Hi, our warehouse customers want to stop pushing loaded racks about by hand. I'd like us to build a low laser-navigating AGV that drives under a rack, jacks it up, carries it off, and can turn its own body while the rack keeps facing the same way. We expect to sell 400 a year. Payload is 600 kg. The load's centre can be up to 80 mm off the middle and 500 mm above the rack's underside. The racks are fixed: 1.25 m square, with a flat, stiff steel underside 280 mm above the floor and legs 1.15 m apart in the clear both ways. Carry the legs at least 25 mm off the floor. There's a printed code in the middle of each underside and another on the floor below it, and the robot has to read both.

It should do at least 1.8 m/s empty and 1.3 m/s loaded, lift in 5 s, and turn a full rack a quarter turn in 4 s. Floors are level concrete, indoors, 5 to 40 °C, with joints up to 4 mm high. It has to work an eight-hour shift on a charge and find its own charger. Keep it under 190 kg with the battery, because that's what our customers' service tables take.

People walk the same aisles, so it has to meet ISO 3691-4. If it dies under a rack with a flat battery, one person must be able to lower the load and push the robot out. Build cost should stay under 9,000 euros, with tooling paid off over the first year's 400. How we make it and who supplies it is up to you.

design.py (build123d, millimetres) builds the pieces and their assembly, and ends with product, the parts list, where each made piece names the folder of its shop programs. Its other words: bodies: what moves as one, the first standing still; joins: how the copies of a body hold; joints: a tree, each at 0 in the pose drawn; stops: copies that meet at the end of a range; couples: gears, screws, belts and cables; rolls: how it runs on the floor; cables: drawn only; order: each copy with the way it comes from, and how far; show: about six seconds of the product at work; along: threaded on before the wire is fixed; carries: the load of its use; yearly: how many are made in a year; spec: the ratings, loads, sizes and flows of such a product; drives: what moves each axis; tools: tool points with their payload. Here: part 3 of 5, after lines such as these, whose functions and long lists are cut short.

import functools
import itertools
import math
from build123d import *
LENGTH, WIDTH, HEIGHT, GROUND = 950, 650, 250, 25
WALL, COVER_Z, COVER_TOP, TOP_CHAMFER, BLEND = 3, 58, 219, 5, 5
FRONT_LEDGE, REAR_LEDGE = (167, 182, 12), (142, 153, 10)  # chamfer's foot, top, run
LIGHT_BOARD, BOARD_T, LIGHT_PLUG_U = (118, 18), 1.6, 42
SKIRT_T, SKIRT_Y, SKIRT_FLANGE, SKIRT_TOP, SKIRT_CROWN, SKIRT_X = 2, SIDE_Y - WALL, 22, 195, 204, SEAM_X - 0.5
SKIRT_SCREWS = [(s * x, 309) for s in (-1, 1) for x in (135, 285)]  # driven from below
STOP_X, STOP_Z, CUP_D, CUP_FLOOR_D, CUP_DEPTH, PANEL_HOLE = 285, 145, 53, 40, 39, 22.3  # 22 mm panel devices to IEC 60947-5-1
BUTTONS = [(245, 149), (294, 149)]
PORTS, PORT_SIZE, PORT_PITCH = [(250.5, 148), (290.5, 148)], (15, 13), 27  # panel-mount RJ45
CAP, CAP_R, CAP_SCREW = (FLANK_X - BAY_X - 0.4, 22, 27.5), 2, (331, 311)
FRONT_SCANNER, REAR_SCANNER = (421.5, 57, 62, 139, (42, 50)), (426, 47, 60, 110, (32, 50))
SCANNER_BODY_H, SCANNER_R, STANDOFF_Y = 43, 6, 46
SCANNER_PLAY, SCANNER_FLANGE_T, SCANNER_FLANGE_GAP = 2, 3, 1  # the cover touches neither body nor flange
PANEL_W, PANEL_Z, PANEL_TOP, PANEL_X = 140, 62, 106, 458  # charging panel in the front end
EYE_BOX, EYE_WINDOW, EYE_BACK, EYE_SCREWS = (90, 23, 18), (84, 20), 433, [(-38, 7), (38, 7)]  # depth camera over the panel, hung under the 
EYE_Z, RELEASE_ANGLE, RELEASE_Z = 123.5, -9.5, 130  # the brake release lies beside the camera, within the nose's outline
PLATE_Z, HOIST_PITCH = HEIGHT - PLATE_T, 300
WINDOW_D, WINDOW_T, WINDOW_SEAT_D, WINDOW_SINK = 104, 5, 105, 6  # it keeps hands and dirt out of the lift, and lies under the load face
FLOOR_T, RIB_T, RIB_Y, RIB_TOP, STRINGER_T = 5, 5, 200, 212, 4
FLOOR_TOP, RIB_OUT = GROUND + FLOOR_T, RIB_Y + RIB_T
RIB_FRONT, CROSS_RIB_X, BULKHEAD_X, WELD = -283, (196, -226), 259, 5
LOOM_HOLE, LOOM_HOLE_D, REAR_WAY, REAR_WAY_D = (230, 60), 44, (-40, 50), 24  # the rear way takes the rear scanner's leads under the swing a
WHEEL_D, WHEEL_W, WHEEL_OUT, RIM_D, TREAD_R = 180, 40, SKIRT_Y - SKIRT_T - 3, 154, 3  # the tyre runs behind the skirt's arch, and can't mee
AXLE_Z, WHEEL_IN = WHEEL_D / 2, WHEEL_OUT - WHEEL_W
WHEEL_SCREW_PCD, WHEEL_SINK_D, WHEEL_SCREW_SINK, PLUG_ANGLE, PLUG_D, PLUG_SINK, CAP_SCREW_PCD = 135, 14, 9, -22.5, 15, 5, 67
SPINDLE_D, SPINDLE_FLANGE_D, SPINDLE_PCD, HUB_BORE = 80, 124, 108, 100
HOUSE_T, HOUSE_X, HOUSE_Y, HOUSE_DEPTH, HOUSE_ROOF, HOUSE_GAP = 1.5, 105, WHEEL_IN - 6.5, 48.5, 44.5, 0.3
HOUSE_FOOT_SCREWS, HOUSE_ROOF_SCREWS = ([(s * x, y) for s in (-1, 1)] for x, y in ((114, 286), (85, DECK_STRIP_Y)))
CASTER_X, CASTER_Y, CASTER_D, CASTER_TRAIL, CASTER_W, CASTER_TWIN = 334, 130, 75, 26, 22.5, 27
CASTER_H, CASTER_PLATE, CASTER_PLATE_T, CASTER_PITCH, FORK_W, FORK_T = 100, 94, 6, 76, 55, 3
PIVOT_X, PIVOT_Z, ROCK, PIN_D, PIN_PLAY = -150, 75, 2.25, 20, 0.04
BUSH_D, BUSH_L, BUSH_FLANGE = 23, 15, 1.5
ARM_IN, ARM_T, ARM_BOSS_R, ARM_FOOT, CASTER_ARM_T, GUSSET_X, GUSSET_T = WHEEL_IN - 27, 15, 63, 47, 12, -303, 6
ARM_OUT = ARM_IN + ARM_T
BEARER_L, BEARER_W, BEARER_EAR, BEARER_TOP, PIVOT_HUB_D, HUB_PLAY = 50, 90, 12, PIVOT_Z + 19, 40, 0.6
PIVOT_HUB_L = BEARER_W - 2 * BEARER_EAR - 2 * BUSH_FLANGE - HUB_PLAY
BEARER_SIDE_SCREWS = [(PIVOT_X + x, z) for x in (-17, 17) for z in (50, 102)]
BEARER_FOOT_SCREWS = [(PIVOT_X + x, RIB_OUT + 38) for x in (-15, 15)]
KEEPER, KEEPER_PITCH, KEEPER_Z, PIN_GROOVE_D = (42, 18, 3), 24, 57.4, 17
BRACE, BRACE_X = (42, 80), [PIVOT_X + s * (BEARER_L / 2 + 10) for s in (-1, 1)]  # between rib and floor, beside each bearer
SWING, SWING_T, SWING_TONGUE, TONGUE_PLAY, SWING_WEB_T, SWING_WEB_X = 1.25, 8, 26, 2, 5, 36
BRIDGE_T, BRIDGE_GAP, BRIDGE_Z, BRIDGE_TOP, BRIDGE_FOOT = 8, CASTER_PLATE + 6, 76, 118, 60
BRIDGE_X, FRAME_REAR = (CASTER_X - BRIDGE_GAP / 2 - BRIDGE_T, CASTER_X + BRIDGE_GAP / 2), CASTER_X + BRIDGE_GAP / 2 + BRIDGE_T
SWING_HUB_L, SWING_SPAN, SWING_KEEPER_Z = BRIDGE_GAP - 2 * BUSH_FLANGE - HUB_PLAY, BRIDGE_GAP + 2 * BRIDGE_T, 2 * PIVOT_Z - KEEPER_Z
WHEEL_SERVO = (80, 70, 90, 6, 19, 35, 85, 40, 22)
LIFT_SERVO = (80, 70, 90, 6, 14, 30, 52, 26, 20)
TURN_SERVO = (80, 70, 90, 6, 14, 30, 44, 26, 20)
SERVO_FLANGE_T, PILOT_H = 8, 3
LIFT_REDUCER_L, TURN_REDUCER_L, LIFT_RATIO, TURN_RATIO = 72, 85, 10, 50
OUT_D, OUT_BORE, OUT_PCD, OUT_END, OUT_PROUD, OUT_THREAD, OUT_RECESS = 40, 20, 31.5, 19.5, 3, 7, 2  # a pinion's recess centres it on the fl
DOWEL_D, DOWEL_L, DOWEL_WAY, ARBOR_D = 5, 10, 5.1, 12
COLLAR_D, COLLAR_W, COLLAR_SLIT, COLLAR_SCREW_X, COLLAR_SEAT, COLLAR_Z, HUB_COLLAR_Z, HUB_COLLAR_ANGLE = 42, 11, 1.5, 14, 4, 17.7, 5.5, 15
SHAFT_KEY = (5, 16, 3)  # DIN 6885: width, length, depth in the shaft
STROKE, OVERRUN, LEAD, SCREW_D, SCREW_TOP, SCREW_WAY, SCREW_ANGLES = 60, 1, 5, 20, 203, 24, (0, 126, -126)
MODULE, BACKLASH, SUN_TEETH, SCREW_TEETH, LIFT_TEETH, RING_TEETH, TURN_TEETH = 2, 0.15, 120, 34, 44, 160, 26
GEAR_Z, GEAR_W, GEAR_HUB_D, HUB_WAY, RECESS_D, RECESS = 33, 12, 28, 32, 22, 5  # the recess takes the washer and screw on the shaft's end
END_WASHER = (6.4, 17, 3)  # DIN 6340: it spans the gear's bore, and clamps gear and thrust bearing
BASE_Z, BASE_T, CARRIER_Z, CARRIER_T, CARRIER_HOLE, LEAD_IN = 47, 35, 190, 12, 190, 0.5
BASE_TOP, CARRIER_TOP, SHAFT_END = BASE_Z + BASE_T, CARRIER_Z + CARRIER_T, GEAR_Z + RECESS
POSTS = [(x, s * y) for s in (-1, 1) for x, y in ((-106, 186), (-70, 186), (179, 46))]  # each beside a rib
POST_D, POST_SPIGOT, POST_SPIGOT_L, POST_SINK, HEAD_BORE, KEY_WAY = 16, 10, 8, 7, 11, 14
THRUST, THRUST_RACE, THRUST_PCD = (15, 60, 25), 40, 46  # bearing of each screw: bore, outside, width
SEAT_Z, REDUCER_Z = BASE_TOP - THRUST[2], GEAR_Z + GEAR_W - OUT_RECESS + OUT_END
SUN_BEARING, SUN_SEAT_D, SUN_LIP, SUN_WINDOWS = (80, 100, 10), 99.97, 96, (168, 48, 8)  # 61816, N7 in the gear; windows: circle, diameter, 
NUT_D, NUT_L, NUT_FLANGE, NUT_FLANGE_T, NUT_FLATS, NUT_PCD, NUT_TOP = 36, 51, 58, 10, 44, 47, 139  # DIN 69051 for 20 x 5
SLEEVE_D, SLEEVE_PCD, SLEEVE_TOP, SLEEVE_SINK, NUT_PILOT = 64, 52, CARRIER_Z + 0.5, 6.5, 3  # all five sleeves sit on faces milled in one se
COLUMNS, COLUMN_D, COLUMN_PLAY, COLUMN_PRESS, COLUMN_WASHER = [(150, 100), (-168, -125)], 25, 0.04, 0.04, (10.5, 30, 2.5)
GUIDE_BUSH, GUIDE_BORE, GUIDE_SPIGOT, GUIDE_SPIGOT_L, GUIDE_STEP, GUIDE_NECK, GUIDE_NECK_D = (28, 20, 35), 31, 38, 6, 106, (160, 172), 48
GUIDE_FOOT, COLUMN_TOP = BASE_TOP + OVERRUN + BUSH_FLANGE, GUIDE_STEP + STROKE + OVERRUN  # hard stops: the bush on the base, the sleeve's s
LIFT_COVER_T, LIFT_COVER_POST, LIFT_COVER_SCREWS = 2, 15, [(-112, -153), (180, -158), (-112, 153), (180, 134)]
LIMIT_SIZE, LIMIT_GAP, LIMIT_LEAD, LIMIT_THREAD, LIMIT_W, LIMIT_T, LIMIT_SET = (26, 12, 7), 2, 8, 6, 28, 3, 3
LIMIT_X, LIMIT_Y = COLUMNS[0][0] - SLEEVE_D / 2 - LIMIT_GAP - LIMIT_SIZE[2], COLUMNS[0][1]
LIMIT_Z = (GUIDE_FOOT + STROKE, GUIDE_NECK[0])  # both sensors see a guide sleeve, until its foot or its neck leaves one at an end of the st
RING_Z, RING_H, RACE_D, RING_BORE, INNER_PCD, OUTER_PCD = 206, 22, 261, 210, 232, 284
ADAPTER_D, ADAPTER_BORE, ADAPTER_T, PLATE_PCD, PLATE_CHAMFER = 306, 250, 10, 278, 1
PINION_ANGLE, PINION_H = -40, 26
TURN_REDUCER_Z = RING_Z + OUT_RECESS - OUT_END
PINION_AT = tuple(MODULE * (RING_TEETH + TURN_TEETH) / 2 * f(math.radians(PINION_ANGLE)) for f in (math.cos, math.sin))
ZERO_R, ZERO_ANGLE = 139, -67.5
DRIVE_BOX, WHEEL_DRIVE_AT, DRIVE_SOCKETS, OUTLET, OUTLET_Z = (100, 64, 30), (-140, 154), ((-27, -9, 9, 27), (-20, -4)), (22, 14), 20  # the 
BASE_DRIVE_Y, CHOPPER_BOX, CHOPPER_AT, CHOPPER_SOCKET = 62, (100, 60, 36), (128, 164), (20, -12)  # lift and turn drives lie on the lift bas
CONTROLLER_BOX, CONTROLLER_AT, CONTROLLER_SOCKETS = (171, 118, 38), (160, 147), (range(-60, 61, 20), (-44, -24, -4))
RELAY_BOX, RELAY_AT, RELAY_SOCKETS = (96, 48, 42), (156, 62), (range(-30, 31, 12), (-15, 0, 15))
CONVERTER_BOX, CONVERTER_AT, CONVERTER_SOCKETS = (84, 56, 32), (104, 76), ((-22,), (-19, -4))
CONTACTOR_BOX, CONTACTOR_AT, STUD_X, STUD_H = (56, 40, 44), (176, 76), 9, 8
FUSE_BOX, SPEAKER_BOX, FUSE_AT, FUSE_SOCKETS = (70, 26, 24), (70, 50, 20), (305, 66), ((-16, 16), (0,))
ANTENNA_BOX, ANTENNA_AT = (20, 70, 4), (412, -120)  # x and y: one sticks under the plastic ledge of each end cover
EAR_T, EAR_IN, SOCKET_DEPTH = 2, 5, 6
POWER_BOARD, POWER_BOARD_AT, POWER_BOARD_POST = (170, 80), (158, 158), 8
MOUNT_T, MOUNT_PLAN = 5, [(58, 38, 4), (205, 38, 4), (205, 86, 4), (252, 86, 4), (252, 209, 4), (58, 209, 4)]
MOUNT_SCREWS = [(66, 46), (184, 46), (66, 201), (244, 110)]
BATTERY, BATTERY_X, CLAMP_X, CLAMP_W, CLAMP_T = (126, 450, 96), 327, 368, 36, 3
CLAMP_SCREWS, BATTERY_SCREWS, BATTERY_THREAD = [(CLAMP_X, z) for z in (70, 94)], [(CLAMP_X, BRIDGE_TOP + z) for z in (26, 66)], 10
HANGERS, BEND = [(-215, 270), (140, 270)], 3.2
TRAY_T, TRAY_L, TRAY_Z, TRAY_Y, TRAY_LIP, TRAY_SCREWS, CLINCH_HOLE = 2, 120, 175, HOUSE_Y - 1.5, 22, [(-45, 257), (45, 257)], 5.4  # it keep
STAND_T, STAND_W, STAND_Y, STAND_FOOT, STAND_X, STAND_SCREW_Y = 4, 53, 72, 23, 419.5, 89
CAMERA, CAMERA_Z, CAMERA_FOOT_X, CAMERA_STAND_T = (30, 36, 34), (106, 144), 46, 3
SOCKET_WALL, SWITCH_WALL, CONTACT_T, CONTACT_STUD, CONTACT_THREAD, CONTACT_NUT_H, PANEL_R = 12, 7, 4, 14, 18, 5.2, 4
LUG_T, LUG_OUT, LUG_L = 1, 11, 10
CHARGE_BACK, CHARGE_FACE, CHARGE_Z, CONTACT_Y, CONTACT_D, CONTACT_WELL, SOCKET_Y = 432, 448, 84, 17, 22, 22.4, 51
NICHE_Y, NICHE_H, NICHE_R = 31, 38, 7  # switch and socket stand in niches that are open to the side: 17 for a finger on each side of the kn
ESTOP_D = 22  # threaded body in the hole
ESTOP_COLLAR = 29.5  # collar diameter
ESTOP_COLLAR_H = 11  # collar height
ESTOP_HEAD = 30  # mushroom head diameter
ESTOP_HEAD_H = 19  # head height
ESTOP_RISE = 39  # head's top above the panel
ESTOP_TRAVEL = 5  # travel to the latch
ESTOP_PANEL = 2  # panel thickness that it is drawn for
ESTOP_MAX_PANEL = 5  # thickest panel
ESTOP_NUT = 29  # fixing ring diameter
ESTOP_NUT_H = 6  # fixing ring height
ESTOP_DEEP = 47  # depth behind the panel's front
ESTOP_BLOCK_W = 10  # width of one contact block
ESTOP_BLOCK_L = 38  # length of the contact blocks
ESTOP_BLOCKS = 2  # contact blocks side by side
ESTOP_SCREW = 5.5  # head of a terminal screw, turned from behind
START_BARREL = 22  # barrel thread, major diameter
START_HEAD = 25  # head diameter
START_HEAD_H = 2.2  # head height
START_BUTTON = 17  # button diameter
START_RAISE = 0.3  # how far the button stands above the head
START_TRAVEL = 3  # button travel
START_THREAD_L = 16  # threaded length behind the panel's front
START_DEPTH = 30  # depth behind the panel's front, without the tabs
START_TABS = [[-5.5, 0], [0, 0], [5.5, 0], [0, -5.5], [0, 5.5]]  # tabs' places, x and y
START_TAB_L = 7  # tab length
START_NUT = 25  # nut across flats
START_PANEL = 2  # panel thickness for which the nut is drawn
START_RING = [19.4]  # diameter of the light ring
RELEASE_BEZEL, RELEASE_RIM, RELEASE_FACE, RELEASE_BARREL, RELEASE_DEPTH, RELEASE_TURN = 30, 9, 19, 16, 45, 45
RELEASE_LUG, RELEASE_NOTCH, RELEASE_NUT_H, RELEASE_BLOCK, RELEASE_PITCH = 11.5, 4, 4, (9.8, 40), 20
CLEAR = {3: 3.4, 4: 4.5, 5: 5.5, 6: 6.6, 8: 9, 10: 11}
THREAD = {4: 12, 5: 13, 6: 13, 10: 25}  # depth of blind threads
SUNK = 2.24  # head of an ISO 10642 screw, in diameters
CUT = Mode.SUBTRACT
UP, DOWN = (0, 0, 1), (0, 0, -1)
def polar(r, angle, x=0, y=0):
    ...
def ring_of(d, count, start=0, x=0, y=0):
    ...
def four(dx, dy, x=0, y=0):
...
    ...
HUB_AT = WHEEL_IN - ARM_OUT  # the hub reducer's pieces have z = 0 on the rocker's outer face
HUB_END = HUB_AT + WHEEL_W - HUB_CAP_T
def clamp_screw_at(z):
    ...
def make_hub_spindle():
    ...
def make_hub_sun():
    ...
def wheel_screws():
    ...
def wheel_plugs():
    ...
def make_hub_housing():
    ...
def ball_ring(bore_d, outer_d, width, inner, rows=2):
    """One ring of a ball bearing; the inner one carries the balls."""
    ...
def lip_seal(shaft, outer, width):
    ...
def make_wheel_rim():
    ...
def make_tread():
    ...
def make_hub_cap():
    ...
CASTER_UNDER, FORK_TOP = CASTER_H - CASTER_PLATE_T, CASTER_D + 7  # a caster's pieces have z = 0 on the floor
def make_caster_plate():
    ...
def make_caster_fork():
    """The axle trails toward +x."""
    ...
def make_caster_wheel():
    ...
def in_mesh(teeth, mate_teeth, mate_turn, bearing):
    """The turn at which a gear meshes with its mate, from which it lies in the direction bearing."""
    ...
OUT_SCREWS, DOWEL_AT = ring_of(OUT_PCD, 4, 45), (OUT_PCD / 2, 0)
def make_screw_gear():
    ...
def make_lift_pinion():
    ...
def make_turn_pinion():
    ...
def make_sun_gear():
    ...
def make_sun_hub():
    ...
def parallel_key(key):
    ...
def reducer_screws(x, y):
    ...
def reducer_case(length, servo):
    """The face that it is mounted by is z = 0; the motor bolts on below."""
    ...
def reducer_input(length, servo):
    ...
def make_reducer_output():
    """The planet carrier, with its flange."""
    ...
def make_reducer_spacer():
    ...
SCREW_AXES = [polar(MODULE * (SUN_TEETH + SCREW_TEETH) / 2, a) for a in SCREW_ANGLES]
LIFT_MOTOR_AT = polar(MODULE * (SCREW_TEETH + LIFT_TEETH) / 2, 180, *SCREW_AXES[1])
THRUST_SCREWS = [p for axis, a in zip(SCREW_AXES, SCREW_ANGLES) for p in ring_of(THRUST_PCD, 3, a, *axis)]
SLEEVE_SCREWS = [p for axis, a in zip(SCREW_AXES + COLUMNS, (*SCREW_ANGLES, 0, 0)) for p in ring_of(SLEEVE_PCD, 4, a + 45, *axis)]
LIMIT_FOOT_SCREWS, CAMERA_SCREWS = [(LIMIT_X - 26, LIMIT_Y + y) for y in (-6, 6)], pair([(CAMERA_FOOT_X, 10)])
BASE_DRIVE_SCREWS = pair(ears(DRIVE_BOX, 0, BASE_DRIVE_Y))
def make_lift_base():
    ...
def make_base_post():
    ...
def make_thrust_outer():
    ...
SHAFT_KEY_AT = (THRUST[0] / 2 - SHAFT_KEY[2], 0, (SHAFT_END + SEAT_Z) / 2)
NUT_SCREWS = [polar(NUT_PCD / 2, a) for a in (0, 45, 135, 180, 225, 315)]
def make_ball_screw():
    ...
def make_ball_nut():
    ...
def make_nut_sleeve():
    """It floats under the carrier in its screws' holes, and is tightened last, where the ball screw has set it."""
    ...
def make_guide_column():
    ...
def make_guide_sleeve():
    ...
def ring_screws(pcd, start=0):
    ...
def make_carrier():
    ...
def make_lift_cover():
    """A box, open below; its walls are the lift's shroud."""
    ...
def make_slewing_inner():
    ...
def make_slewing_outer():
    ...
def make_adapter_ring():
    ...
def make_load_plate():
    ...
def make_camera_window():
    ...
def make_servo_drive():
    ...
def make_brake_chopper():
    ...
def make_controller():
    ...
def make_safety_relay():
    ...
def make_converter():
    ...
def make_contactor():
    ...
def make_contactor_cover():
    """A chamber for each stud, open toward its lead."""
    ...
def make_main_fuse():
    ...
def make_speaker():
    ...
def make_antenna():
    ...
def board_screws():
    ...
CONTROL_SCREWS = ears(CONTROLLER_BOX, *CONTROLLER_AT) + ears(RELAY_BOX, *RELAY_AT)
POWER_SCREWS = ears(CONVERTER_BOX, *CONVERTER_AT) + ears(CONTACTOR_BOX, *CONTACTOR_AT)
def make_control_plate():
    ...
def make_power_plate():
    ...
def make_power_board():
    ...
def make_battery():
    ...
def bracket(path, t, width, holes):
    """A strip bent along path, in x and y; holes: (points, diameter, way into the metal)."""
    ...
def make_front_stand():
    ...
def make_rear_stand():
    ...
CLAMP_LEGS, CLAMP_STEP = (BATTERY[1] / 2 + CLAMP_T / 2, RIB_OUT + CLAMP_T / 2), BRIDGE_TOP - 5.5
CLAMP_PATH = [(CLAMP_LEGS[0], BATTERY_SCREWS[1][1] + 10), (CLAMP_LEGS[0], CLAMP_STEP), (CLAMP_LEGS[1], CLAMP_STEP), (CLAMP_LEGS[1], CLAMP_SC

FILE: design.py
CLAMP_HOLES = [([(y - CLAMP_T / 2, z, 0) for _, z in screws], CLEAR[6], (1, 0, 0)) for y, screws in zip(CLAMP_LEGS, (BATTERY_SCREWS, CLAMP_SCREWS))]


def make_battery_clamp():
    """x outward, y up: it steps out from the side rib to the battery's end."""
    return bracket(CLAMP_PATH, CLAMP_T, CLAMP_W, CLAMP_HOLES)


CAMERA_PATH = [((CAMERA[0] + CAMERA_STAND_T) / 2, CAMERA_Z[1] + CAMERA[2] / 2 - BASE_TOP), ((CAMERA[0] + CAMERA_STAND_T) / 2, CAMERA_STAND_T / 2), (CAMERA_FOOT_X + 9, CAMERA_STAND_T / 2)]
CAMERA_STAND_HOLES = [([(x, 0, y) for x, y in CAMERA_SCREWS], CLEAR[4], (0, 1, 0)), ([(CAMERA[0] / 2, z - BASE_TOP, y) for z in CAMERA_Z for y in (-10, 10)], CLEAR[3], (1, 0, 0))]


def make_camera_stand():
    return bracket(CAMERA_PATH, CAMERA_STAND_T, CAMERA[1], CAMERA_STAND_HOLES)


LIMIT_PATH = [(LIMIT_T / 2, LIMIT_Z[1] + LIMIT_SIZE[1] - BASE_TOP), (LIMIT_T / 2, LIMIT_T / 2), (33, LIMIT_T / 2)]
LIMIT_HOLES = [([(LIMIT_X - x, 0, y - LIMIT_Y) for x, y in LIMIT_FOOT_SCREWS], CLEAR[4], (0, 1, 0))]
LIMIT_SLOTS = [((0, z - BASE_TOP, x), d + LIMIT_SET, d) for z in LIMIT_Z for x, d in ((0, CLEAR[3]), (LIMIT_LEAD, 4))]  # for screw and lead: each sensor is set up or down


def make_limit_bracket():
    with BuildPart() as piece:
        add(bracket(LIMIT_PATH, LIMIT_T, LIMIT_W, LIMIT_HOLES))
        for (_, y, z), long, wide in LIMIT_SLOTS:
            extrude(Plane.YZ * centred(long, wide, wide / 2, y, z), LIMIT_T, dir=(1, 0, 0), mode=CUT)
    return piece.part


def make_limit_sensor():
    with BuildPart() as sensor:
        slab(centred(*LIMIT_SIZE[:2], 1), 0, LIMIT_SIZE[2])
        bore([(0, 0)], 3, LIMIT_THREAD, UP, 0)
    return sensor.part


def make_zero_sensor():
    with BuildPart() as sensor:
        spin([(0, -26), (3, -26), (3, -20), (4, -20), (4, CARRIER_T + 0.8), (0, CARRIER_T + 0.8)])
        extrude(Pos(0, 0, -4) * rounded(ring_of(14, 6)), 4, dir=UP)
    return sensor.part


CAMERA_HOLES = [(CAMERA[0] / 2, y, 0) for y in (-10, 10)]


def make_camera():
    with BuildPart() as camera:
        slab(centred(*CAMERA[:2], 2), -CAMERA[2] / 2, CAMERA[2] / 2)
        spin([(0, CAMERA[2] / 2), (11, CAMERA[2] / 2), (11, CAMERA[2] / 2 + 12), (9, CAMERA[2] / 2 + 12), (0, CAMERA[2] / 2 + 9)])
        bore(CAMERA_HOLES, 3, 6, (-1, 0, 0))
    return camera.part


CHARGE_T = PANEL_X - CHARGE_BACK
CHARGE_FOOT_HOLES = [(y, FLOOR_TOP, -x - CHARGE_BACK) for x, y in CHARGE_SCREWS]


def charge_outline(bottom):
    return oblong(-PANEL_W / 2, PANEL_W / 2, bottom, PANEL_TOP, PANEL_R)


NICHES = [(s, oblong(s * NICHE_Y, s * (PANEL_W / 2 + 2 * NICHE_R), CHARGE_Z - NICHE_H / 2, CHARGE_Z + NICHE_H / 2, NICHE_R), floor) for s, floor in ((-1, SWITCH_WALL), (1, SOCKET_WALL))]


def make_charge_block():
    """x across the robot, y up, z outward from its back."""
    with BuildPart() as block:
        slab(charge_outline(FLOOR_TOP), 0, CHARGE_FACE - CHARGE_BACK)
        slab(charge_outline(PANEL_Z), 0, CHARGE_T)
        for s, niche, floor in NICHES:
            bore([(s * CONTACT_Y, CHARGE_Z)], CONTACT_WELL, CONTACT_T, z=CHARGE_T)
            bore([(s * CONTACT_Y, CHARGE_Z)], CLEAR[6], CHARGE_T, z=CHARGE_T)
            slab(niche, floor, CHARGE_T, CUT)
            bore([(s * SOCKET_Y, CHARGE_Z)], PANEL_HOLE, CHARGE_T, z=CHARGE_T)
        tap(CHARGE_FOOT_HOLES, 5, THREAD[5], (0, 1, 0))
    return block.part


CONTACT_TIP = -CHARGE_T - CONTACT_STUD
CONTACT_PROFILE = [(0, CONTACT_TIP), (2.3, CONTACT_TIP), (3, CONTACT_TIP + 0.7), (3, -CONTACT_T), (CONTACT_D / 2, -CONTACT_T), (CONTACT_D / 2, -0.6), (CONTACT_D / 2 - 0.6, 0), (0, 0)]


def make_charge_contact():
    return turned(CONTACT_PROFILE)


def make_cable_lug():
    """Angled: its barrel lies beside the stud."""
    with BuildPart() as lug:
        slab(disc(12) + oblong(-3, 3, 0, LUG_OUT) - disc(6.4), 0, LUG_T)
        slab(disc(6.5, 0, LUG_OUT), 0, LUG_L)
        bore([(0, LUG_OUT)], 5.2, LUG_L - 2, z=LUG_L)
    return lug.part


def panel_nut(pitch_d=22, across=28, height=4):
    with BuildPart() as nut:
        spin(sleeve(pitch_d, across, 0, height))
        bore(ring_of(across + 0.6, 12), 2.6, height, UP, 0)
    return nut.part


def make_charge_socket():
    with BuildPart() as socket:
        spin([(0, -20), (11, -20), (11, 0), (14, 0), (14, 3), (11, 3), (11, 14), (9, 14), (9, 2), (0, 2)])
        for x, y in ring_of(10, 5, 90):
            slab(disc(2.5, x, y), 2, 11)
    return socket.part


def make_main_switch():
    with BuildPart() as switch:
        spin([(0, -30), (10.5, -30), (10.5, -16), (11, -16), (11, 0), (14, 0), (14, 7, 1.5), (0, 7)])
        slab(centred(6, 24, 2.5), 7, 19)
    return switch.part


def make_estop_body():
    with BuildPart() as body:
        Cylinder(ESTOP_COLLAR / 2, ESTOP_COLLAR_H, align=(Align.CENTER, Align.CENTER, Align.MIN))
        fillet(body.edges().group_by(Axis.Z)[-1], 1.2)
        Cylinder(ESTOP_D / 2, ESTOP_MAX_PANEL + ESTOP_NUT_H + 2, rotation=(180, 0, 0), align=(Align.CENTER, Align.CENTER, Align.MIN))
        with Locations((0, 0, ESTOP_COLLAR_H)):
            Cylinder(0.41 * ESTOP_D + 0.15, 2 * ESTOP_TRAVEL + 2, mode=Mode.SUBTRACT)  # the head's stem slides here
    return body.part

def make_estop_head():
    with BuildPart() as head:
        with Locations((0, 0, ESTOP_RISE - ESTOP_HEAD_H / 2)):
            Cylinder(ESTOP_HEAD / 2, ESTOP_HEAD_H)
        fillet(head.edges().group_by(Axis.Z)[-1], 0.5 * ESTOP_HEAD_H)
        fillet(head.edges().group_by(Axis.Z)[0], 1.5)
        with Locations((0, 0, ESTOP_COLLAR_H - 0.8)):
            Cylinder(0.41 * ESTOP_D, ESTOP_RISE - ESTOP_COLLAR_H - 2, align=(Align.CENTER, Align.CENTER, Align.MIN))
        with BuildSketch(Plane.XY.offset(ESTOP_RISE)):  # arrows that show the way to turn
            for a in (0, 120, 240):
                SlotArc(CenterArc((0, 0), 0.19 * ESTOP_HEAD, a, 60), 0.035 * ESTOP_HEAD)
                with Locations(Location((0.19 * ESTOP_HEAD * math.cos(math.radians(a)), 0.19 * ESTOP_HEAD * math.sin(math.radians(a)), 0), (0, 0, a + 30))):
                    RegularPolygon(0.07 * ESTOP_HEAD, 3)
        extrude(amount=-0.7, mode=Mode.SUBTRACT)
    return head.part


def make_estop_nut():
    with BuildPart() as nut:
        with Locations((0, 0, -ESTOP_PANEL - ESTOP_NUT_H / 2)):
            Cylinder(ESTOP_NUT / 2, ESTOP_NUT_H)
            with PolarLocations(ESTOP_NUT / 2, 12):
                Cylinder(0.05 * ESTOP_NUT, ESTOP_NUT_H, mode=Mode.SUBTRACT)
            Cylinder(ESTOP_D / 2, ESTOP_NUT_H, mode=Mode.SUBTRACT)
    return nut.part


def make_estop_contacts():
    top = -ESTOP_MAX_PANEL - ESTOP_NUT_H - 2
    with BuildPart() as contacts:
        with Locations((0, 0, top - 3)):
            Box(ESTOP_COLLAR, ESTOP_COLLAR, 6)  # coupling on the body's end
        fillet(contacts.edges().filter_by(Axis.Z), 2)
        with Locations((0, 0, (top - 6 - ESTOP_DEEP) / 2)):
            with GridLocations(ESTOP_BLOCK_W, 0, ESTOP_BLOCKS, 1):
                Box(ESTOP_BLOCK_W - 0.3, ESTOP_BLOCK_L, ESTOP_DEEP + top - 6)
        with GridLocations(ESTOP_BLOCK_W, ESTOP_BLOCK_L, ESTOP_BLOCKS, 2):
            with Locations((0, 0, 8 - ESTOP_DEEP)):
                Box(4.5, 12, 4.5, mode=Mode.SUBTRACT)  # the wire goes in at the block's end
        with GridLocations(ESTOP_BLOCK_W, ESTOP_BLOCK_L - 10, ESTOP_BLOCKS, 2):
            with Locations((0, 0, -ESTOP_DEEP)):
                Cylinder(ESTOP_SCREW / 2 + 0.5, 6, mode=Mode.SUBTRACT)
            with Locations((0, 0, 2.2 - ESTOP_DEEP)):
                Cylinder(ESTOP_SCREW / 2, 2.4)  # terminal screw, sunk
            with Locations((0, 0, 1 - ESTOP_DEEP)):
                Box(ESTOP_SCREW, 1, 1.6, mode=Mode.SUBTRACT)
    return contacts.part


def make_start_body():
    with BuildPart() as body:
        with Locations((0, 0, START_HEAD_H / 2)):
            Cylinder(START_HEAD / 2, START_HEAD_H)
        chamfer(body.edges().sort_by(Axis.Z)[-1], 0.8)
        with Locations((0, 0, -START_THREAD_L / 2)):
            Cylinder(START_BARREL / 2, START_THREAD_L)
        with Locations((0, 0, -START_DEPTH / 2)):
            Cylinder(START_BARREL / 2 - 1, START_DEPTH)  # plastic switch block
        with Locations(*[(x, y, -START_DEPTH - START_TAB_L / 2) for x, y in START_TABS]):
            Box(0.5, 2.8, START_TAB_L)
        with Locations(*[Location((x, y, -START_DEPTH - START_TAB_L + 2), (0, 90, 0)) for x, y in START_TABS]):
            Cylinder(0.6, 1, mode=Mode.SUBTRACT)
        for ring in START_RING:  # light ring round the button
            with Locations((0, 0, START_HEAD_H)):
                Cylinder(ring / 2, 0.5, mode=Mode.SUBTRACT)
        with Locations((0, 0, START_HEAD_H - 2.6 - START_TRAVEL)):
            Cylinder(START_BUTTON / 2 + 0.1, 9, align=(Align.CENTER, Align.CENTER, Align.MIN), mode=Mode.SUBTRACT)
    return body.part


def make_start_button():
    with BuildPart() as button:
        with Locations((0, 0, START_HEAD_H - 2.5)):
            Cylinder(START_BUTTON / 2, 2.5 + START_RAISE, align=(Align.CENTER, Align.CENTER, Align.MIN))
        fillet(button.edges().sort_by(Axis.Z)[-1], 0.25)
    return button.part


def make_start_nut():
    with BuildPart() as nut:
        with BuildSketch(Plane.XY.offset(-START_PANEL)):
            RegularPolygon(START_NUT / 2, 6, major_radius=False)
            Circle(START_BARREL / 2 + 0.04, mode=Mode.SUBTRACT)
        extrude(amount=-3)
    return nut.part


def make_release_body():
    with BuildPart() as body:
        spin([(0, 2), (RELEASE_FACE / 2 + 0.15, 2), (RELEASE_FACE / 2 + 0.15, RELEASE_RIM), (RELEASE_BEZEL / 2 - 1.5, RELEASE_RIM), (RELEASE_BEZEL / 2, RELEASE_RIM - 1.5), (RELEASE_BEZEL / 2, 0),
              (11, 0), (11, -RELEASE_BARREL), (8, -RELEASE_BARREL), (8, -2), (0, -2)])
        slab(centred(3, 2.4, 0, 0, RELEASE_LUG), -1.6, 0)  # lug against turning
        slab(centred(RELEASE_BEZEL, 3), -RELEASE_BARREL, 3 - RELEASE_BARREL, CUT)  # notches for the contacts' carrier
    return body.part


def make_release_lock():
    with BuildPart() as lock:
        spin([(0, 2), (RELEASE_FACE / 2, 2), (RELEASE_FACE / 2, RELEASE_RIM + 0.9), (RELEASE_FACE / 2 - 0.6, RELEASE_RIM + 1.5), (0, RELEASE_RIM + 1.5)])
        slab(centred(2, 8), 4, RELEASE_RIM + 1.5, CUT)  # keyway
    return lock.part


def make_release_contacts():
    with BuildPart() as block:
        slab(centred(30, 34), -RELEASE_BARREL - 4, 4 - RELEASE_BARREL)  # carrier, clamped on the barrel
        bore([(0, 0)], 22.1, 4, UP, -RELEASE_BARREL)
        slab(centred(24, 2.9), -RELEASE_BARREL, 2.8 - RELEASE_BARREL)  # key
        for s in (-1, 1):
            slab(centred(*RELEASE_BLOCK, 0, s * RELEASE_PITCH / 2), -RELEASE_DEPTH, -RELEASE_BARREL - 4)
        bore(four(RELEASE_PITCH, RELEASE_BLOCK[1] - 10), 6.6, 2, UP, -RELEASE_DEPTH)  # terminal screws
        for x, y in four(RELEASE_PITCH, RELEASE_BLOCK[1]):
            slab(centred(5, 8, 0, x, y), 6 - RELEASE_DEPTH, 10 - RELEASE_DEPTH, CUT)  # wire entries
    return block.part


def make_service_port():
    with BuildPart() as port:
        slab(centred(PORT_PITCH + 7, PORT_SIZE[1] + 4, 3), -7, 0)
        slab(centred(PORT_SIZE[0] + 2, PORT_SIZE[1] + 3, 1), -28, -7)
        slab(centred(PORT_SIZE[0] - 0.6, PORT_SIZE[1] - 0.6, 0.5), 0, SKIRT_T - 0.3)  # dust cap
        bore([(s * PORT_PITCH / 2, 0) for s in (-1, 1)], 3, 7, z=0)
    return port.part


def make_grommet():
    r = LOOM_HOLE_D / 2
    return turned([(r - 4, -2, 1.5), (r + 2.5, -2), (r + 2.5, 0), (r, 0), (r, RIB_T), (r + 2.5, RIB_T), (r + 2.5, RIB_T + 2), (r - 4, RIB_T + 2, 1.5)])


def make_loom_hanger():
    """x across the robot, y up from its seat."""
    with BuildPart() as hanger:
        slab(oblong(-21, 21, -48, 0, 5) - oblong(-19, 19, -46, -5, 3), -6, 6)
        bore([(0, 0, 0)], 4, 5, (0, -1, 0))
    return hanger.part


TRAY_PATH = [(MOUNT_T + RIB_OUT + 2, TRAY_Z), (TRAY_Y, TRAY_Z), (TRAY_Y, RIB_TOP - TRAY_T / 2), (TRAY_Y - TRAY_LIP, RIB_TOP - TRAY_T / 2)]
TRAY_HOLES = [([(y, RIB_TOP, x) for x, y in TRAY_SCREWS], CLINCH_HOLE, (0, -1, 0))]


def make_loom_tray():
    """x outward, y up, z along the robot."""
    return bracket(TRAY_PATH, TRAY_T, TRAY_L, TRAY_HOLES)


# ---------------------------------------------------------------- fasteners

CAP_HEAD = {3: 5.5, 4: 7, 5: 8.5, 6: 10, 8: 13, 10: 16}
BUTTON_HEAD = {3: 5.7, 4: 7.6, 5: 9.5, 6: 10.5, 8: 14, 10: 17.5}


@functools.cache
def screw(kind, d, length):
    """ISO 4762 (cap), 7380 (button) or 10642 (sunk)."""
    shank = [(0, -length), (0.39 * d, -length), (d / 2, 0.11 * d - length)]
    head = {"cap": [(d / 2, 0), (CAP_HEAD[d] / 2, 0), (CAP_HEAD[d] / 2, 0.9 * d), (0.45 * CAP_HEAD[d], d), (0, d)],
            "button": [(d / 2, 0), (BUTTON_HEAD[d] / 2, 0), (BUTTON_HEAD[d] / 2, 0.1 * d), (0.4 * BUTTON_HEAD[d], 0.36 * d), (0.42 * d, 0.55 * d), (0, 0.55 * d)],
            "sunk": [(d / 2, (1 - SUNK) * d / 2), (SUNK * d / 2, 0), (0, 0)]}[kind]
    top = head[-1][1]
    with BuildPart() as bolt:
        spin(shank + head)
        slab(rounded(ring_of((0.9 if kind == "cap" else 0.72) * d, 6)), top - (0.55 if kind == "cap" else 0.36) * d, top, CUT)
    return bolt.part


def make_tapping_screw():
    return turned([(0, -9.5), (0.3, -9.5), (1.45, -7.2), (1.45, 0), (2.75, 0), (2.75, 1.4), (1.8, 2.4), (0, 2.4)])


def nut(d, across, height):
    with BuildPart() as hexagon:
        slab(rounded(ring_of(across / math.cos(math.pi / 6), 6)) - disc(d), 0, height)
    return hexagon.part


def standoff(d, across, height, stud):
    with BuildPart() as post:
        slab(rounded(ring_of(across / math.cos(math.pi / 6), 6)), 0, height)
        slab(disc(d), -stud, 0)
        bore([(0, 0)], d, min(height - 2, 10), z=height)
    return post.part


def make_dowel():
    r = DOWEL_D / 2
    return turned([(0, 0), (r - 0.5, 0), (r, 0.5), (r, DOWEL_L - 0.5), (r - 0.5, DOWEL_L), (0, DOWEL_L)])


def make_clinch_nut():
    return turned([(2, -0.9), (CLINCH_HOLE / 2, -0.9), (CLINCH_HOLE / 2, 0), (3.95, 0), (3.95, 2), (2, 2)])


# ---------------------------------------------------------------- places

SIDES = (-1, 1)  # left, right
FORE, AFT = (-1, 0, 0), (1, 0, 0)
BOTH_ENDS = (Rot(0, 0, 180), Rot(0, 0, 0))  # front, rear
CASTERS = [(x, s * CASTER_Y, turn) for x, turn in ((-CASTER_X, -90), (CASTER_X, 180)) for s in SIDES]
SCREW_TURNS = [in_mesh(SCREW_TEETH, SUN_TEETH, 0, a) for a in SCREW_ANGLES]
PINION_TURNS = (in_mesh(LIFT_TEETH, SCREW_TEETH, SCREW_TURNS[1], 180), in_mesh(TURN_TEETH, RING_TEETH, 0, PINION_ANGLE))
RING_TOP, MOUNT_OUT = RING_Z + RING_H, RIB_OUT + MOUNT_T
LIFT_MOTOR_Z, TURN_MOTOR_Z = REDUCER_Z - OUT_END + LIFT_REDUCER_L, TURN_REDUCER_Z + OUT_END - TURN_REDUCER_L


def at(point, way=UP):
    return Plane(point, z_dir=way).location


def wall(s, x, z, y):
    """On the side s, looking outward, with y up."""
    return Plane((x, s * y, z), x_dir=(-s, 0, 0), z_dir=(0, s, 0)).location


def upright(s, y, t):
    """A plate drawn in x and z, from y to y + t on the side s."""
    return wall(-1, 0, 0, -s * (y + t / 2) - t / 2)


def across(s, x, y, z):
    """A section drawn in y and z, with its x outward on the side s."""
    return Plane((x, s * y, z), x_dir=(0, s, 0), z_dir=(s, 0, 0)).location


def lying(s, z, t):
    """A flat piece drawn for the right side, turned over for the left."""
    return Pos(0, 0, z) if s > 0 else Pos(0, 0, z + t) * Rot(180, 0, 0)


def from_above(points, z, piece):
    return [Pos(x, y, z) * piece for x, y in points]


def from_below(points, z, piece):
    return [at((x, y, z), DOWN) * piece for x, y in points]


def from_side(points, y, piece, sides=SIDES, inward=1):
    return [at((x, s * y, z), (0, s * inward, 0)) * piece for s in sides for x, z in points]


def on_axle(points):
    return [(x, y + AXLE_Z) for x, y in points]


DRIVES = [wall(-1, *WHEEL_DRIVE_AT, RIB_OUT) * Rot(0, 0, 180), wall(1, *WHEEL_DRIVE_AT, RIB_OUT),  # left, right, lift, turntable; each outlet faces its motor
          Pos(0, BASE_DRIVE_Y, BASE_TOP), Pos(0, -BASE_DRIVE_Y, BASE_TOP) * Rot(0, 0, 180)]
BRAKE_RELEASE = BOTH_ENDS[0] * RELEASE.location
ANTENNAS = [(e * ANTENNA_AT[0], ANTENNA_AT[1], ledge[1] - WALL) for e, ledge in ((-1, FRONT_LEDGE), (1, REAR_LEDGE))]


if __name__ == "__main__":
    def each(make, places):
        piece = make() if callable(make) else make
        return [place * piece for place in places]

    def in_each(places, points, z, piece, way=UP):
        return [place * at((x, y, z), way) * piece for place in places for x, y in points]

    drive_motors, hubs, wheels = ([wall(s, 0, AXLE_Z, y) for s in SIDES] for y in (ARM_IN, ARM_OUT, WHEEL_IN))
    casters = [Pos(x, y) * Rot(0, 0, turn) for x, y, turn in CASTERS]
    skirts = [wall(s, 0, 0, SKIRT_Y) for s in SIDES]
    stops = [place * Pos(-STOP_X, STOP_Z, -CUP_DEPTH) * Rot(0, 0, 90) for place in skirts]  # the terminals face fore and aft, clear of the rocker
    buttons = [skirts[1] * Pos(p) for p in BUTTONS]
    lights = [end * light_plane(s).location for end in BOTH_ENDS for s in SIDES]
    lift_drive, turn_drive = Pos(*LIFT_MOTOR_AT, REDUCER_Z) * Rot(180, 0, 0), Pos(*PINION_AT, TURN_REDUCER_Z) * Rot(0, 0, 180)
    outputs = [Pos(*LIFT_MOTOR_AT, REDUCER_Z) * Rot(0, 0, PINION_TURNS[0]) * Rot(180, 0, 0), Pos(*PINION_AT, TURN_REDUCER_Z) * Rot(0, 0, PINION_TURNS[1])]
    pinions = [flange * Pos(0, 0, OUT_END - OUT_RECESS) for flange in outputs]
    lift_motor, turn_motor = lift_drive * Pos(0, 0, OUT_END - LIFT_REDUCER_L), turn_drive * Pos(0, 0, OUT_END - TURN_REDUCER_L)
    collars = [(lift_motor, COLLAR_Z), (turn_motor, COLLAR_Z), *((hub * Rot(0, 0, HUB_COLLAR_ANGLE), HUB_COLLAR_Z) for hub in hubs)]
    nuts, screws = ([Pos(axis) * Rot(0, 0, a) for axis, a in zip(SCREW_AXES, turns)] for turns in (SCREW_ANGLES, SCREW_TURNS))
    shaft_ends = [place * at((0, 0, SHAFT_END), DOWN) for place in screws]
    pivot_y, limits = RIB_OUT + BEARER_W / 2, Plane((LIMIT_X, LIMIT_Y, BASE_TOP), x_dir=FORE, z_dir=(0, 1, 0)).location
    charge = across(-1, -CHARGE_BACK, 0, 0)
    cameras = [Pos(0, 0, CAMERA_Z[0]) * Rot(180, 0, 0), Pos(0, 0, CAMERA_Z[1])]
    scanners = [end * Pos(spec[0], 0, spec[3]) for end, spec in zip(BOTH_ENDS, (FRONT_SCANNER, REAR_SCANNER))]
    assembly = Compound(children=[
        Pos(0, 0, GROUND) * make_floor_plate(),  # Floor plate-1
        *each(make_side_rib, [upright(s, RIB_Y, RIB_T) for s in SIDES]),  # Side rib
        *each(make_cross_rib, [across(1, x, 0, 0) for x in CROSS_RIB_X]),  # Cross rib
        *each(make_rib_brace, [across(s, x - s * RIB_T / 2, RIB_OUT, FLOOR_TOP) for s in SIDES for x in BRACE_X]),  # Rib brace
        across(1, BULKHEAD_X, 0, 0) * make_bulkhead(),  # Bulkhead-1
        *each(make_caster_bridge, [across(1, x, 0, 0) for x in BRIDGE_X]),  # Caster bridge
        *each(make_stringer, [lying(s, RIB_TOP, STRINGER_T) for s in SIDES]),  # Stringer
        *each(make_bumper_rail, BOTH_ENDS),  # Bumper rail
        *each(make_bumper, BOTH_ENDS),  # Safety edge
        *each(screw("button", 4, 8), [end * at(p, -Vector(way)) for end in BOTH_ENDS for p, way in bumper_screws(0)]),  # Safety edge screw
        *from_above(ends(pair([CAP_SCREW])), FLOOR_TOP, make_bumper_cap()),  # Bumper cap
        *from_below(ends(pair([CAP_SCREW])), GROUND, screw("sunk", 5, 16)),  # Bumper cap screw
        *from_above(BUFFERS, FLOOR_TOP, make_buffer()),  # Rocker buffer
        *each(make_rocker_bearer, [across(s, PIVOT_X, RIB_OUT, FLOOR_TOP) for s in SIDES]),  # Rocker bearer
        *from_side(BEARER_SIDE_SCREWS, RIB_Y, screw("button", 6, 16), inward=-1),  # Bearer side screw
        *from_below(pair(BEARER_FOOT_SCREWS), GROUND, screw("sunk", 6, 16)),  # Bearer foot screw
        *from_side([(PIVOT_X, PIVOT_Z)], RIB_OUT, make_rocker_pin()),  # Rocker pin
        *each(make_pin_keeper, [*(wall(s, PIVOT_X, KEEPER_Z, RIB_OUT + BEARER_W) for s in SIDES), across(1, FRAME_REAR, 0, SWING_KEEPER_Z)]),  # Pin keeper
        *from_side([(PIVOT_X + s * KEEPER_PITCH / 2, KEEPER_Z) for s in SIDES], RIB_OUT + BEARER_W + KEEPER[2], screw("cap", 5, 12)),  # Keeper screw
        *each(make_rocker_arm, [upright(s, ARM_IN, ARM_T) for s in SIDES]),  # Rocker arm
        *each(make_caster_arm, [lying(s, CASTER_H, CASTER_ARM_T) for s in SIDES]),  # Caster arm
        *each(make_rocker_gusset, [across(s, GUSSET_X - s * GUSSET_T / 2, ARM_IN, CASTER_H) for s in SIDES]),  # Rocker gusset
        *from_side([(PIVOT_X, PIVOT_Z)], pivot_y, make_rocker_hub()),  # Rocker hub
        *each(bush(PIN_D, BUSH_D, BUSH_L, 30), [at((PIVOT_X, s * pivot_y + e * PIVOT_HUB_L / 2, PIVOT_Z), (0, e, 0)) for s in SIDES for e in SIDES]),  # Rocker bush
        Pos(CASTER_X, 0, CASTER_H) * make_swing_plate(),  # Swing plate-1
        *each(make_swing_web, [across(e, CASTER_X + e * SWING_WEB_X, 0, 0) for e in SIDES]),  # Swing web
        at((CASTER_X, 0, PIVOT_Z), AFT) * make_swing_hub(),  # Swing hub-1
        *each(bush(PIN_D, BUSH_D, BUSH_L, 30), [at((CASTER_X + e * SWING_HUB_L / 2, 0, PIVOT_Z), (e, 0, 0)) for e in SIDES]),  # Swing bush
        at((BRIDGE_X[0], 0, PIVOT_Z), AFT) * make_swing_pin(),  # Swing pin-1
        *each(screw("cap", 5, 10), [at((FRAME_REAR + KEEPER[2], y, z), AFT) for y, z in SWING_KEEPER_SCREWS]),  # Swing keeper screw
        *each(stator(WHEEL_SERVO), drive_motors),  # Wheel motor stator
        *each(rotor(WHEEL_SERVO), drive_motors),  # Wheel motor rotor
        *each(brake(WHEEL_SERVO), drive_motors),  # Wheel motor brake
        *each(encoder(WHEEL_SERVO), drive_motors),  # Wheel motor encoder
        *in_each(drive_motors, servo_screws(WHEEL_SERVO), -SERVO_FLANGE_T, screw("cap", 6, 20), DOWN),  # Wheel motor screw
        *each(make_hub_spindle, hubs),  # Hub reducer spindle
        *each(make_hub_sun, [hub * Rot(0, 0, HUB_COLLAR_ANGLE) for hub in hubs]),  # Hub reducer sun shaft
        *each(make_hub_housing, hubs),  # Hub reducer housing
        *each(ball_ring(SPINDLE_D, HUB_BORE, 20, True), [hub * Pos(0, 0, HUB_AT + 7) for hub in hubs]),  # Hub bearing inner ring
        *each(ball_ring(SPINDLE_D, HUB_BORE, 20, False), [hub * Pos(0, 0, HUB_AT + 7) for hub in hubs]),  # Hub bearing outer ring
        *each(lip_seal(SPINDLE_D, HUB_BORE, 6.5), [hub * Pos(0, 0, HUB_AT) for hub in hubs]),  # Hub seal
        *in_each(drive_motors, spindle_screws(), 0, screw("cap", 6, 25), DOWN),  # Spindle screw
        *each(make_wheel_rim, wheels),  # Wheel rim
        *each(make_tread, wheels),  # Tread
        *in_each(wheels, wheel_screws(), WHEEL_W - WHEEL_SCREW_SINK, screw("cap", 8, 30)),  # Wheel screw
        *in_each(wheels, wheel_plugs(), WHEEL_W - PLUG_SINK, screw("button", 8, 12)),  # Wheel plug
        *in_each(hubs, [(0, 0)], HUB_END, make_hub_cap()),  # Hub cap
        *in_each(wheels, ring_of(CAP_SCREW_PCD, 6), WHEEL_W, screw("sunk", 4, 10)),  # Hub cap screw
        *each(make_caster_plate, casters),  # Caster plate
        *each(make_caster_fork, casters),  # Caster fork
        *each(make_caster_wheel, [place * at((CASTER_TRAIL, s * CASTER_TWIN / 2, CASTER_D / 2), (0, 1, 0)) for place in casters for s in SIDES]),  # Caster wheel
        *in_each(casters, caster_screws(0, 0), CASTER_UNDER, screw("cap", 8, 14), DOWN),  # Caster screw
        Pos(0, 0, 0) * make_lift_base(),  # Lift base-1
        *from_above(POSTS, 0, make_base_post()),  # Base post
        *from_above(POSTS, BASE_TOP - POST_SINK, screw("cap", 6, 50)),  # Lift base screw
        Pos(0, 0, 0) * make_sun_hub(),  # Sun hub-1
        Pos(0, 0, GEAR_Z) * ball_ring(*SUN_BEARING, True, 1),  # Sun bearing inner ring-1
        Pos(0, 0, GEAR_Z) * ball_ring(*SUN_BEARING, False, 1),  # Sun bearing outer ring-1
        Pos(0, 0, GEAR_Z) * make_sun_gear(),  # Sun gear-1
        *each(make_thrust_outer, [place * Pos(0, 0, SEAT_Z) for place in nuts]),  # Thrust bearing outer ring
        *from_above(SCREW_AXES, SEAT_Z, ball_ring(THRUST[0], THRUST_RACE, THRUST[2], True)),  # Thrust bearing inner ring
        *from_above(THRUST_SCREWS, BASE_TOP, screw("button", 6, 35)),  # Thrust bearing screw
        *each(make_ball_screw, screws),  # Ball screw
        *each(parallel_key(SHAFT_KEY), [place * Pos(SHAFT_KEY_AT) * Rot(0, 90, 0) for place in screws]),  # Shaft key
        *each(make_screw_gear, [place * Pos(0, 0, GEAR_Z) for place in screws]),  # Screw gear
        *each(make_ball_nut, nuts),  # Ball nut
        *each(make_nut_sleeve, nuts),  # Nut sleeve
        *in_each(nuts, NUT_SCREWS, NUT_TOP - NUT_FLANGE_T, screw("cap", 6, 20), DOWN),  # Ball nut screw
        *from_above(COLUMNS, 0, make_guide_column()),  # Guide column
        *from_below(COLUMNS, BASE_Z, screw("cap", 10, 25)),  # Column screw
        *from_above(COLUMNS, COLUMN_TOP, turned(sleeve(*COLUMN_WASHER[:2], 0, COLUMN_WASHER[2]))),  # Stop washer
        *from_above(COLUMNS, COLUMN_TOP + COLUMN_WASHER[2], screw("cap", 10, 25)),  # Column screw
        *from_above(COLUMNS, 0, make_guide_sleeve()),  # Guide sleeve
        *from_below(COLUMNS, GUIDE_FOOT, bush(COLUMN_D, *GUIDE_BUSH)),  # Guide bush
        Pos(0, 0, CARRIER_Z) * make_carrier(),  # Carrier-1
        *from_above(SLEEVE_SCREWS, CARRIER_TOP - SLEEVE_SINK, screw("cap", 6, 16)),  # Sleeve screw
        lift_drive * reducer_case(LIFT_REDUCER_L, LIFT_SERVO),  # Lift reducer case-1
        lift_drive * reducer_input(LIFT_REDUCER_L, LIFT_SERVO),  # Lift reducer input-1
        outputs[0] * make_reducer_output(),  # Lift reducer output-1
        turn_drive * reducer_case(TURN_REDUCER_L, TURN_SERVO),  # Turn reducer case-1
        turn_drive * reducer_input(TURN_REDUCER_L, TURN_SERVO),  # Turn reducer input-1
        outputs[1] * make_reducer_output(),  # Turn reducer output-1
        turn_drive * make_reducer_spacer(),  # Reducer spacer-1
        *from_below(reducer_screws(*LIFT_MOTOR_AT), BASE_Z, screw("sunk", 4, 20)),  # Lift reducer screw
        *from_above(reducer_screws(*PINION_AT), CARRIER_TOP, screw("sunk", 4, 20)),  # Turn reducer screw
        *in_each(outputs, [DOWEL_AT], OUT_END - DOWEL_L / 2, make_dowel()),  # Pinion dowel
        pinions[0] * make_lift_pinion(),  # Lift pinion-1
        pinions[1] * make_turn_pinion(),  # Turn pinion-1
        *in_each(pinions[:1], OUT_SCREWS, GEAR_W, screw("sunk", 5, 16)),  # Lift pinion screw
        *in_each(pinions[1:], OUT_SCREWS, PINION_H, screw("sunk", 5, 30)),  # Turn pinion screw
        *each(turned(sleeve(*END_WASHER[:2], 0, END_WASHER[2])), shaft_ends),  # Pinion washer
        *in_each(shaft_ends, [(0, 0)], END_WASHER[2], screw("button", 6, 12)),  # Pinion screw
        lift_motor * stator(LIFT_SERVO),  # Lift motor stator-1
        lift_motor * rotor(LIFT_SERVO),  # Lift motor rotor-1
        lift_motor * brake(LIFT_SERVO),  # Lift motor brake-1
        lift_motor * encoder(LIFT_SERVO),  # Lift motor encoder-1
        *in_each([lift_motor], servo_screws(LIFT_SERVO), -SERVO_FLANGE_T, screw("cap", 6, 16), DOWN),  # Lift motor screw
        turn_motor * stator(TURN_SERVO),  # Turn motor stator-1
        turn_motor * rotor(TURN_SERVO),  # Turn motor rotor-1
        turn_motor * brake(TURN_SERVO),  # Turn motor brake-1
        turn_motor * encoder(TURN_SERVO),  # Turn motor encoder-1
        *in_each([turn_motor], servo_screws(TURN_SERVO), -SERVO_FLANGE_T, screw("cap", 6, 16), DOWN),  # Turn motor screw
        *each(screw("cap", 4, 12), [place * at(clamp_screw_at(z), (0, 1, 0)) for place, z in collars]),  # Collar screw
        limits * make_limit_bracket(),  # Limit bracket-1
        *from_above(LIMIT_FOOT_SCREWS, BASE_TOP + LIMIT_T, screw("button", 4, 12)),  # Limit bracket screw
        *each(make_limit_sensor, [across(1, LIMIT_X, LIMIT_Y, z) for z in LIMIT_Z]),  # Limit sensor
        *each(screw("button", 3, 8), [at((LIMIT_X - LIMIT_T, LIMIT_Y, z), FORE) for z in LIMIT_Z]),  # Limit sensor screw
        Pos(0, 0, 0) * make_slewing_inner(),  # Slewing inner ring-1
        Pos(0, 0, 0) * make_slewing_outer(),  # Slewing gear ring-1
        *from_above(ring_screws(INNER_PCD, 22.5), CARRIER_TOP + RING_H - 8.5, screw("cap", 8, 25)),  # Slewing ring screw

        Pos(*polar(ZERO_R, ZERO_ANGLE), CARRIER_Z) * make_zero_sensor(),  # Zero sensor-1
        *from_below([polar(ZERO_R, ZERO_ANGLE)], RING_Z, screw("button", 4, 8)),  # Zero flag screw
        Pos(0, 0, RING_TOP) * make_adapter_ring(),  # Adapter ring-1
        *from_above(ring_screws(OUTER_PCD), PLATE_Z, screw("sunk", 8, 20)),  # Adapter screw
        Pos(0, 0, PLATE_Z) * make_load_plate(),  # Load plate-1
        Pos(0, 0, HEIGHT - WINDOW_SINK) * make_camera_window(),  # Camera window-1
        *from_above(ring_screws(PLATE_PCD, 22.5), HEIGHT, screw("sunk", 8, 20)),  # Load plate screw
        *from_above(LIFT_COVER_SCREWS, CARRIER_TOP, standoff(4, 7, LIFT_COVER_POST, 8)),  # Lift cover post
        Pos(0, 0, CARRIER_TOP + LIFT_COVER_POST) * make_lift_cover(),  # Lift cover-1
        *from_above(LIFT_COVER_SCREWS, CARRIER_TOP + LIFT_COVER_POST + LIFT_COVER_T, screw("button", 4, 8)),  # Lift cover screw
        wall(-1, 0, BASE_TOP, 0) * make_camera_stand(),  # Camera stand-1
        *from_above(CAMERA_SCREWS, BASE_TOP + CAMERA_STAND_T, screw("button", 4, 12)),  # Camera stand screw
        *each(make_camera, cameras),  # Code camera
        *each(screw("button", 3, 8), [at((x + CAMERA_STAND_T, y, z), AFT) for z in CAMERA_Z for x, y, _ in CAMERA_HOLES]),  # Camera screw
        *each(make_grommet, [wall(s, *LOOM_HOLE, RIB_Y) for s in SIDES]),  # Grommet
        *each(make_servo_drive, DRIVES),  # Servo drive
        *from_side(RIB_SCREWS, RIB_OUT + EAR_T, screw("button", 4, 6)),  # Module screw
        *from_above(BASE_DRIVE_SCREWS, BASE_TOP + EAR_T, screw("button", 4, 12)),  # Base drive screw
        Pos(*CHOPPER_AT, FLOOR_TOP) * make_brake_chopper(),  # Brake chopper-1
        *from_above(CHOPPER_SCREWS, FLOOR_TOP + EAR_T, screw("button", 4, 6)),  # Module screw
        wall(-1, *FUSE_AT, RIB_OUT) * make_speaker(),  # Speaker-1
        wall(1, *FUSE_AT, RIB_OUT) * make_main_fuse(),  # Main fuse-1
        upright(-1, RIB_OUT, MOUNT_T) * make_control_plate(),  # Control plate-1
        upright(1, RIB_OUT, MOUNT_T) * make_power_plate(),  # Power plate-1
        *from_side(MOUNT_SCREWS, MOUNT_OUT, screw("sunk", 4, 10)),  # Mounting plate screw
        wall(-1, *CONTROLLER_AT, MOUNT_OUT) * make_controller(),  # Controller-1
        wall(-1, *RELAY_AT, MOUNT_OUT) * make_safety_relay(),  # Safety relay-1
        *from_side(CONTROL_SCREWS, MOUNT_OUT + EAR_T, screw("button", 4, 6), [-1]),  # Control module screw
        wall(1, *CONVERTER_AT, MOUNT_OUT) * make_converter(),  # Converter-1
        wall(1, *CONTACTOR_AT, MOUNT_OUT) * make_contactor(),  # Contactor-1
        wall(1, *CONTACTOR_AT, MOUNT_OUT + CONTACTOR_BOX[2] - STUD_H) * make_contactor_cover(),  # Contactor cover-1
        *from_side(POWER_SCREWS, MOUNT_OUT + EAR_T, screw("button", 4, 6), [1]),  # Power module screw
        *from_side(board_screws(), MOUNT_OUT, standoff(3, 5.5, POWER_BOARD_POST, 6), [1]),  # Board post
        wall(1, *POWER_BOARD_AT, MOUNT_OUT + POWER_BOARD_POST) * make_power_board(),  # Power board-1
        *from_side(board_screws(), MOUNT_OUT + POWER_BOARD_POST + BOARD_T, screw("button", 3, 6), [1]),  # Board screw
        *each(make_antenna, [Pos(place) for place in ANTENNAS]),  # Antenna
        *each(make_loom_tray, [across(s, 0, 0, 0) for s in SIDES]),  # Loom tray
        *from_below(pair(TRAY_SCREWS), RIB_TOP - TRAY_T, make_clinch_nut()),  # Clinch nut
        *from_above(pair(TRAY_SCREWS), RIB_TOP + STRINGER_T, screw("button", 4, 8)),  # Tray screw
        *each(make_wheel_house, [wall(s, 0, 0, HOUSE_Y) for s in SIDES]),  # Wheel house
        *from_above(pair(HOUSE_FOOT_SCREWS), FLOOR_TOP + HOUSE_T, make_clinch_nut()),  # Clinch nut
        *from_below(pair(HOUSE_FOOT_SCREWS), GROUND, screw("sunk", 4, 10)),  # House foot screw
        *from_below(pair(HOUSE_ROOF_SCREWS), RIB_TOP - HOUSE_T, screw("button", 4, 6)),  # House roof screw
        *each(make_loom_hanger, [across(s, x, y, RIB_TOP) for s in SIDES for x, y in HANGERS]),  # Loom hanger
        *from_above(pair(HANGERS), RIB_TOP + STRINGER_T, screw("button", 4, 8)),  # Hanger screw
        Pos(BATTERY_X, 0, BRIDGE_TOP) * make_battery(),  # Battery-1
        *each(make_battery_clamp, [across(s, CLAMP_X, 0, 0) for s in SIDES]),  # Battery clamp
        *from_side(CLAMP_SCREWS, RIB_OUT + CLAMP_T, screw("button", 6, 8)),  # Clamp screw
        *from_side(BATTERY_SCREWS, BATTERY[1] / 2 + CLAMP_T, screw("button", 6, 12)),  # Battery screw
        charge * make_charge_block(),  # Charge block-1
        *from_below(CHARGE_SCREWS, GROUND, screw("sunk", 5, 16)),  # Charge block screw
        *in_each([charge], [(s * CONTACT_Y, CHARGE_Z) for s in SIDES], CHARGE_T, make_charge_contact()),  # Charge contact
        *each(nut(6, 10, CONTACT_NUT_H), [charge * at((s * CONTACT_Y, CHARGE_Z, -z), DOWN) for z in (0, CONTACT_NUT_H + LUG_T) for s in SIDES]),  # Contact nut
        *each(make_cable_lug, [charge * Pos(s * CONTACT_Y, CHARGE_Z, -CONTACT_NUT_H) * Rot(0, 180, 0) for s in SIDES]),  # Cable lug
        charge * Pos(SOCKET_Y, CHARGE_Z, SOCKET_WALL) * make_charge_socket(),  # Charge socket-1
        charge * Pos(-SOCKET_Y, CHARGE_Z, SWITCH_WALL) * make_main_switch(),  # Main switch-1
        *in_each([charge], [(s * SOCKET_Y, CHARGE_Z) for s in (1, -1)], 0, panel_nut(), DOWN),  # Panel nut
        across(-1, -STAND_X, 0, FLOOR_TOP) * make_front_stand(),  # Front stand-1
        across(-1, -EYE_BACK, 0, EYE_Z) * make_depth_camera(),  # Depth camera-1
        *from_above([(-EYE_BACK - out, y) for y, out in EYE_SCREWS], FRONT_SCANNER[3], screw("button", 3, 8)),  # Depth camera screw
        across(1, STAND_X, 0, FLOOR_TOP) * make_rear_stand(),  # Rear stand-1
        *from_above(ends(stand_screws()), FLOOR_TOP + STAND_T, screw("button", 4, 8)),  # Stand screw
        *in_each(scanners, pair([(0, STANDOFF_Y)]), 0, standoff(4, 7, SCANNER_BODY_H - WALL, 8)),  # Ledge post
        *in_each(scanners, pair([(0, STANDOFF_Y)]), SCANNER_BODY_H, screw("button", 4, 10)),  # Ledge screw
        scanners[0] * make_front_scanner(),  # Front scanner-1
        scanners[0] * Pos(0, 0, SCANNER_BODY_H + SCANNER_FLANGE_GAP + SCANNER_FLANGE_T) * make_front_scanner_head(),  # Front scanner head-1
        scanners[1] * make_rear_scanner(),  # Rear scanner-1
        scanners[1] * Pos(0, 0, SCANNER_BODY_H + SCANNER_FLANGE_GAP + SCANNER_FLANGE_T) * make_rear_scanner_head(),  # Rear scanner head-1
        *each(screw("cap", 3, 40), [place * Pos(*p, SCANNER_BODY_H - 6) for place, spec in zip(scanners, (FRONT_SCANNER, REAR_SCANNER)) for p in scanner_screws(spec)]),  # Scanner screw
        skirts[0] * make_left_skirt(),  # Left skirt-1
        skirts[1] * make_right_skirt(),  # Right skirt-1
        *from_above(pair(SKIRT_SCREWS), FLOOR_TOP + SKIRT_T, make_clinch_nut()),  # Clinch nut
        *from_below(pair(SKIRT_SCREWS), GROUND, screw("sunk", 4, 10)),  # Skirt screw
        *in_each(skirts, [(-STOP_X, STOP_Z)], 0, make_stop_cup()),  # Stop cup
        *each(make_estop_body, stops),  # Stop button body
        *each(make_estop_head, stops),  # Stop button head
        *each(make_estop_contacts, stops),  # Stop button contacts
        *each(make_estop_nut, stops),  # Stop button nut
        *each(make_start_body, buttons),  # Start button body
        *each(make_start_button, buttons),  # Start button cap
        *each(make_start_nut, buttons),  # Start button nut
        *each(make_service_port, [skirts[0] * Pos(*p, -SKIRT_T) for p in PORTS]),  # Service port
        *in_each(skirts[:1], port_screws(), 0, screw("button", 3, 8)),  # Port screw
